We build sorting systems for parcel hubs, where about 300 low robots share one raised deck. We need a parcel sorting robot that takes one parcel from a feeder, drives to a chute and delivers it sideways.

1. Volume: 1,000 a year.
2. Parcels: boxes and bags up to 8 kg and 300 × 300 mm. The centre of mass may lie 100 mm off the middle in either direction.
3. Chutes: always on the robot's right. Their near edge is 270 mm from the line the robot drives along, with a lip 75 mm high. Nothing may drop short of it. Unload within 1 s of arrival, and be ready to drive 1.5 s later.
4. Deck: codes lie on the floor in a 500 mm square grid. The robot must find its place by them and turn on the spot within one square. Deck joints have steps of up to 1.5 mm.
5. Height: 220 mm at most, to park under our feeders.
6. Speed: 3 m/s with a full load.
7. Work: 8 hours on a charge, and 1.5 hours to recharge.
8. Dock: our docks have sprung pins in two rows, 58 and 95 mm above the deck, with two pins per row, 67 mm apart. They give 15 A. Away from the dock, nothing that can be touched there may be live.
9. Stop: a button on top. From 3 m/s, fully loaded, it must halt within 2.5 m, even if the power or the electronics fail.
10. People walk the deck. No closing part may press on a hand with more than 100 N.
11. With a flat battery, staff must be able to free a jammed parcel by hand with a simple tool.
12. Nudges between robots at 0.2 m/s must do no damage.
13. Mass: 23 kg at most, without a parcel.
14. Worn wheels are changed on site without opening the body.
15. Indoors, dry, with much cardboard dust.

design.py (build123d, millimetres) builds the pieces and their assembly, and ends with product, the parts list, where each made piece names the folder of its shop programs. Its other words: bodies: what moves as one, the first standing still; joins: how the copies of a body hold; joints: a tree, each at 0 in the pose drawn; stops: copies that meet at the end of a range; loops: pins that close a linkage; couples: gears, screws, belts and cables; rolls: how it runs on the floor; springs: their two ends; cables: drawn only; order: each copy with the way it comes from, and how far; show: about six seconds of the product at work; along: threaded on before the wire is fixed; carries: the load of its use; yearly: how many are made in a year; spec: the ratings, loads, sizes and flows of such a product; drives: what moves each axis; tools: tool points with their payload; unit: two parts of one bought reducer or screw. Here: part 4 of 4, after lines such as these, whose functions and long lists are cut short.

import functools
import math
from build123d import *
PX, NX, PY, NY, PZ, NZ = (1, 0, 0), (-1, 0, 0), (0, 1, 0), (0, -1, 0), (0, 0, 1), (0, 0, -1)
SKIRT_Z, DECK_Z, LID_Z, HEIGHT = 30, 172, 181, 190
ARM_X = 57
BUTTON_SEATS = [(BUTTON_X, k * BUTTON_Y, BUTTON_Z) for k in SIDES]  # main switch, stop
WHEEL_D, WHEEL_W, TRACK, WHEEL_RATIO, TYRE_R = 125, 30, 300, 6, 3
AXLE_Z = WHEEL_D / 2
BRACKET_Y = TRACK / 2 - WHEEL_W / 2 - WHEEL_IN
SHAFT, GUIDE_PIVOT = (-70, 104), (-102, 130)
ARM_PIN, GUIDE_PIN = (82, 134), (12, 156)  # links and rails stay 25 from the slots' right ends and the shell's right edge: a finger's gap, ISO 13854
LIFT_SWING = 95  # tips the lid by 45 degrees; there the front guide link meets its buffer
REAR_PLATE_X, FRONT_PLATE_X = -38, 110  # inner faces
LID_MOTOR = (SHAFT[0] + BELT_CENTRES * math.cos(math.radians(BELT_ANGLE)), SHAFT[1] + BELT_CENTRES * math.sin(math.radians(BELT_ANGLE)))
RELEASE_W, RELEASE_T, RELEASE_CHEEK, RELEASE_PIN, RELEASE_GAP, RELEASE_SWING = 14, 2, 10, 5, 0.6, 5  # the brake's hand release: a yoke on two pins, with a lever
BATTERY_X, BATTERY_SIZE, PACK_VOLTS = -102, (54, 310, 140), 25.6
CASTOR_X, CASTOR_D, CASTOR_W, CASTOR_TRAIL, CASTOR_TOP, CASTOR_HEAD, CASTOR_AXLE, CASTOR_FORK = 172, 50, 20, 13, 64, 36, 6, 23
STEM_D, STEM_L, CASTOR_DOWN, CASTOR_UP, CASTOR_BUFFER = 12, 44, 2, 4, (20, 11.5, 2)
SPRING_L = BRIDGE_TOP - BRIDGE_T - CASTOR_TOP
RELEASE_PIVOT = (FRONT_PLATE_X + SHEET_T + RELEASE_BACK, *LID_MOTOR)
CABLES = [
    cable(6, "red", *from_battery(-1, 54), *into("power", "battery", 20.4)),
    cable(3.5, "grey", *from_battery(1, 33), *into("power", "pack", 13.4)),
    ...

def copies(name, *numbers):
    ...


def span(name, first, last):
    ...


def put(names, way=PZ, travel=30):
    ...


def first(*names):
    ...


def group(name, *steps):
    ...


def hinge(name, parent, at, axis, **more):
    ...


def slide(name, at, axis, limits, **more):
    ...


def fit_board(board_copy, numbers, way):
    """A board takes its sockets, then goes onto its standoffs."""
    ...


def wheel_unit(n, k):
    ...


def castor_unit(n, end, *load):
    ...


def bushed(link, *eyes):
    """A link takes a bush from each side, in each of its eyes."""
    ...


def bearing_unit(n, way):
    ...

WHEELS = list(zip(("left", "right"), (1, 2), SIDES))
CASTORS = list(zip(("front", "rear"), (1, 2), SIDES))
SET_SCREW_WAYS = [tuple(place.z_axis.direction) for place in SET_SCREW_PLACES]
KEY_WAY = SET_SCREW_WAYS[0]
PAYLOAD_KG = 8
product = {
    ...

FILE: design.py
    "joints": [
        *[hinge(f"{side} wheel", "chassis", (0, k * TRACK / 2, AXLE_Z), PY) for side, n, k in WHEELS],
        *[hinge(f"{side} rotor", "chassis", (0, k * BRACKET_Y, AXLE_Z), PY) for side, n, k in WHEELS],
        hinge("lift", "chassis", (0, *SHAFT), PX, range=[0, LIFT_SWING]),
        hinge("lid", "lift", (0, *ARM_PIN), PX),
        hinge("front link", "chassis", (ARM_X, *GUIDE_PIVOT), PX),
        hinge("rear link", "chassis", (-ARM_X, *GUIDE_PIVOT), PX),
        hinge("lid motor", "chassis", (FRONT_PLATE_X, *LID_MOTOR), PX),
        # Without power, the lid is lifted by hand while a hex key holds the brake's lever back; the shell's screws then lie open
        hinge("brake release", "chassis", RELEASE_PIVOT, PY, range=[0, RELEASE_SWING]),
        *[slide(f"{end} castor", (k * CASTOR_X, 0, CASTOR_TOP), PZ, [-CASTOR_DOWN, CASTOR_UP], lifted=True) for end, n, k in CASTORS],
        *[hinge(f"{end} swivel", f"{end} castor", (k * CASTOR_X, 0, CASTOR_TOP), PZ) for end, n, k in CASTORS],
        *[hinge(f"{end} roller", f"{end} swivel", (k * CASTOR_X - CASTOR_TRAIL, 0, CASTOR_D / 2), PY) for end, n, k in CASTORS],
        slide("main switch", BUTTON_SEATS[0], NZ, [0, 3]),
        slide("stop button", BUTTON_SEATS[1], NZ, [0, 2]),
    ],
    "loops": [{"between": [f"{end} link", "lid"], "at": [k * ARM_X, *GUIDE_PIN], "axis": list(PX)} for end, n, k in CASTORS],
    "stops": [
        {"joint": "lift", "at": 0, "between": ["Lid-1", "Lid pad-1"]},
        {"joint": "lift", "at": LIFT_SWING, "between": ["Guide link-1", "Link buffer-1"]},
        *[{"joint": f"{end} castor", "at": CASTOR_UP, "between": [f"Castor buffer-{n}", f"Large bush-{2 * n + 3}"]} for end, n, k in CASTORS],
        *[{"joint": f"{end} castor", "at": -CASTOR_DOWN, "between": [f"Circlip 12-{n + 4}", f"Large bush-{2 * n + 4}"]} for end, n, k in CASTORS],
    ],
    "couples": [
        *[{"follows": f"{side} rotor", "drive": f"{side} wheel", "ratio": -WHEEL_RATIO, "between": [f"Gearbox sun-{n}", f"Gearbox housing-{n}"], "unit": True} for side, n, k in WHEELS],
        {"follows": "lid motor", "drive": "lift", "between": ["Motor pulley-1", "Shaft pulley-1"], "belt": "Belt-1"},
    ],
    "springs": [{"copy": f"{end.title()} spring-1", "from": [f"{end} castor", [k * CASTOR_X, 0, CASTOR_TOP]], "to": ["chassis", [k * CASTOR_X, 0, CASTOR_TOP + SPRING_L]]} for end, n, k in CASTORS],
    "drives": [
        # 0.32 N m x 6 x 0.95, at 460 rpm for 3 m/s; the driver's 12 A give the peak
        *[{"joint": f"{side} wheel", "by": [f"Wheel motor-{n}", f"Wheel motor shaft-{n}"], "rated": 1.8, "peak": 4, "speed": 2760} for side, n, k in WHEELS],
        # 7.6 N m x 2 x 0.95; the peak pulls the belt with 550 N, and the brake holds 30 N m. The whole shutting stroke runs with 2.5 N m (0.6 A) and 90 degrees a second at most,
        # and turns back when the encoder lags. With the lid's weight that is under 80 N in any gap up to 42 at its right edge; a lid that still bears its parcel stays open
        {"joint": "lift", "by": ["Lid motor-1", "Lid motor shaft-1"], "rated": 14.4, "peak": 17.5, "speed": 180, "brake": True},
    ],
    "tools": [{"on": "Lid-1", "at": [0, 0, LID_Z], "payload_kg": PAYLOAD_KG}],
    "carries": [{"on": ["Lid-1"], "newtons": round(1.5 * PAYLOAD_KG * 9.81)}],
    "rolls": {"along": list(PX), "wheels": [*[[f"{side} wheel", f"Tyre-{n}"] for side, n, k in WHEELS], *[[f"{end} roller", f"Castor wheel-{n}"] for end, n, k in CASTORS]]},
    "cables": CABLES,
    "order": [
        first("Pan-1"), put(span("Cover nut", 1, 4) + span("Resistor nut", 1, 4), NZ),
        put("Window gasket-1", PZ, 130), put("Window-1", PZ, 130),
        group("camera", first("Camera hood-1"), put("Camera-1"), put(span("Camera screw", 1, 2), NZ, 90), put("Light ring-1", NZ), put(span("Light screw", 1, 2), NZ)),
        put("@camera", PZ, 130), put(span("Hood screw", 1, 4), NZ),
        *wheel_unit(1, 1), *wheel_unit(2, -1),
        *castor_unit(1, "Front", put("Ultrasonic sensor-1", PX), put(span("Tab screw", 1, 2), NX, 60)),
        group("contacts", first("Contact block-1"), put(span("Block insert", 1, 2), NX), put(span("Block insert", 3, 4), PX),
              put(span("Charging contact", 1, 2), NX), *[put([f"Ring terminal-{n}", f"Terminal sleeve-{n}"], NX) for n in (1, 2)], put(span("Contact screw", 1, 2), NX)),
        *castor_unit(2, "Rear", put("@contacts", NX), put(span("Tab screw", 3, 4), PX, 60)),
        put(["Stop resistor-1", "Dump resistor-1"], PZ, 130), put(span("Resistor screw", 1, 4), PZ, 130),
        group("nut plate", first("Nut plate-1"), put(span("Motor nut", 1, 4), NX), put("Motor nut-5", NY)),
        group("front plate", first("Front plate-1"), put(span("Foot nut", 1, 4), PZ, 10), put(copies("Shell nut", 1, 3, 4), NZ, 10), put(span("Standoff", 1, 12), NX), put(span("Grommet", 1, 3), PX),
              *bearing_unit(1, NX), put("@nut plate", NX, 80),
              group("guard end", first("Guard end-1"), put(span("Guard nut", 1, 2), NX, 50)), put("@guard end", NX, 50),
              put(span("Guard post", 1, 2), NX, 50), put(span("Guard screw", 1, 4), PX),
              *[step for n in (1, 2, 3) for step in fit_board(f"Driver board-{n}", (4 * n - 3, 4 * n), PX)]),
        group("lid motor", first("Lid motor-1", "Lid motor shaft-1", "Release lever-1"), put("Motor pulley-1", NX, 50), put("Set screw-4", SET_SCREW_WAYS[3], 15)),
        bushed("Lift arm-1", ("Bush", 1)), bushed("Lift arm-2", ("Bush", 5)), bushed("Guide link-1", ("Bush", 3), ("Large bush", 1)), bushed("Guide link-2", ("Bush", 7), ("Large bush", 3)),
        group("shaft", first("Lift shaft-1"), put(["Key-2", "Pulley key-1"], KEY_WAY), put("@lift arm-1", PX, 80), put("Shaft pulley-1", PX, 60), put(copies("Set screw", 1, 3), KEY_WAY),
              put("Circlip 15-2", PX)),
        group("stop rod", first("Tie rod-1"), put("Link buffer-1", PX, 70)),
        group("lift", first("Rear plate-1"), put(span("Foot nut", 5, 8), PZ, 10), put("Shell nut-2", NZ, 10), put(span("Standoff", 13, 16), NX), *bearing_unit(2, PX),
              put(span("Lid switch", 1, 2), PX), put(copies("Switch nut", 1, 3), PX, 40), put(copies("Switch nut", 2, 4), NX), *fit_board("Control board-1", (13, 16), PX),
              put("@stop rod", PX, 60), put("Tie screw-1", NX),
              put("Link axle-1", PX, 200), put("Circlip 12-3", NX, 40), put("Circlip 12-2", NX, 40), put("@guide link-2", NX, 40), put("Circlip 12-1", NX), put("@guide link-1", PX, 80),
              put("Circlip 12-4", PX, 60), put("@shaft", PX, 60), put("Circlip 15-1", NX, 40), put("Key-1", KEY_WAY, 10), put("@lift arm-2", NX, 40), put("Set screw-2", KEY_WAY, 15),
              put(span("Lid rail", 1, 2)), put(span("Rail pin", 1, 2), PX), put(span("Rail pin", 3, 4), NX), put(span("Pin clip", 1, 4), NZ, 12),
              put("Belt-1", PX, 50), put("@front plate", PX, 110), put("Tie screw-2", PX), put("Axle washer-1", PX), put("Axle screw-1", PX),
              # The motor enters the slack belt at the near end of its slots, and its screws are run in loose. The jack screw draws the belt to 200 N a strand,
              # and the four screws, whose heads lie free outside the frame, are then tightened. The jack screw keeps only that pull, and its nut locks it
              put("@lid motor", PX, 60), put(span("Lid motor screw", 1, 4), PX, 120), put("Jack nut-1", PX), put("Jack screw-1", PY, 60),
              put("Belt guard-1", PY, 280), put(span("Guard screw", 5, 6), NX, 20), put("Tie rod-2", PY, 40), put("Tie screw-3", NX), put("Tie screw-4", PX)),
        put("@lift", PZ, 180), put(span("Foot screw", 1, 8), NZ),
        put("Battery-1", PZ, 180), put(span("Foot screw", 21, 24), NZ),
        group("bulkhead", first("Bulkhead-1"), put(span("Foot nut", 9, 12), PZ, 10), put(span("Shell nut", 5, 6), NZ, 10), put(span("Standoff", 17, 22), PX), put("Battery pad-1", NZ),
              *fit_board("Power board-1", (17, 22), NX)),
        {"put": ["@bulkhead"], "path": [[-9, 0, 0], [0, 0, 180]]}, put(span("Foot screw", 9, 12), NZ),
        put(span("Cable clip", 1, 4), PZ, 180), put("Cable clip-5", PX, 20), put("Cable clip-6", NX, 20), put("Bumper-1", NZ, 40),
        group("shell", first("Shell-1"), put(["Main switch-1", "Main switch button-1"], PZ, 50), put(["Stop switch-1", "Stop button-1"], PZ, 50), put(["Main switch nut-1", "Stop switch nut-1"], NZ, 170),
              put(span("Lid pad", 1, 4)), put("Number plate-1", PY), put("Number plate-2", NY)),
        put("@shell", PZ, 180), put(span("Shell washer", 1, 6)), put(span("Shell screw", 1, 6)),
        group("lid", first("Lid-1"), put(span("Lid insert", 1, 4), NZ)),
        put("@lid"), put(span("Lid screw", 1, 4), NZ, 180), put(span("Hole plug", 1, 4), NZ),
    ],
    "show": [
        {"move": {"roll": 500}, "seconds": 1.5},
        {"move": {"lift": LIFT_SWING}, "seconds": 1.2},
        {"move": {"lift": LIFT_SWING}, "seconds": 0.6},
        {"move": {"lift": 0}, "seconds": 1.6},
        {"move": {"roll": 0}, "seconds": 1.5},
    ],
    "spec": {
        "size": [478, 392, HEIGHT],
        "grams": 19000,
        "volts": PACK_VOLTS,
        "watts": 45,
        "run_hours": 8,
    },
}
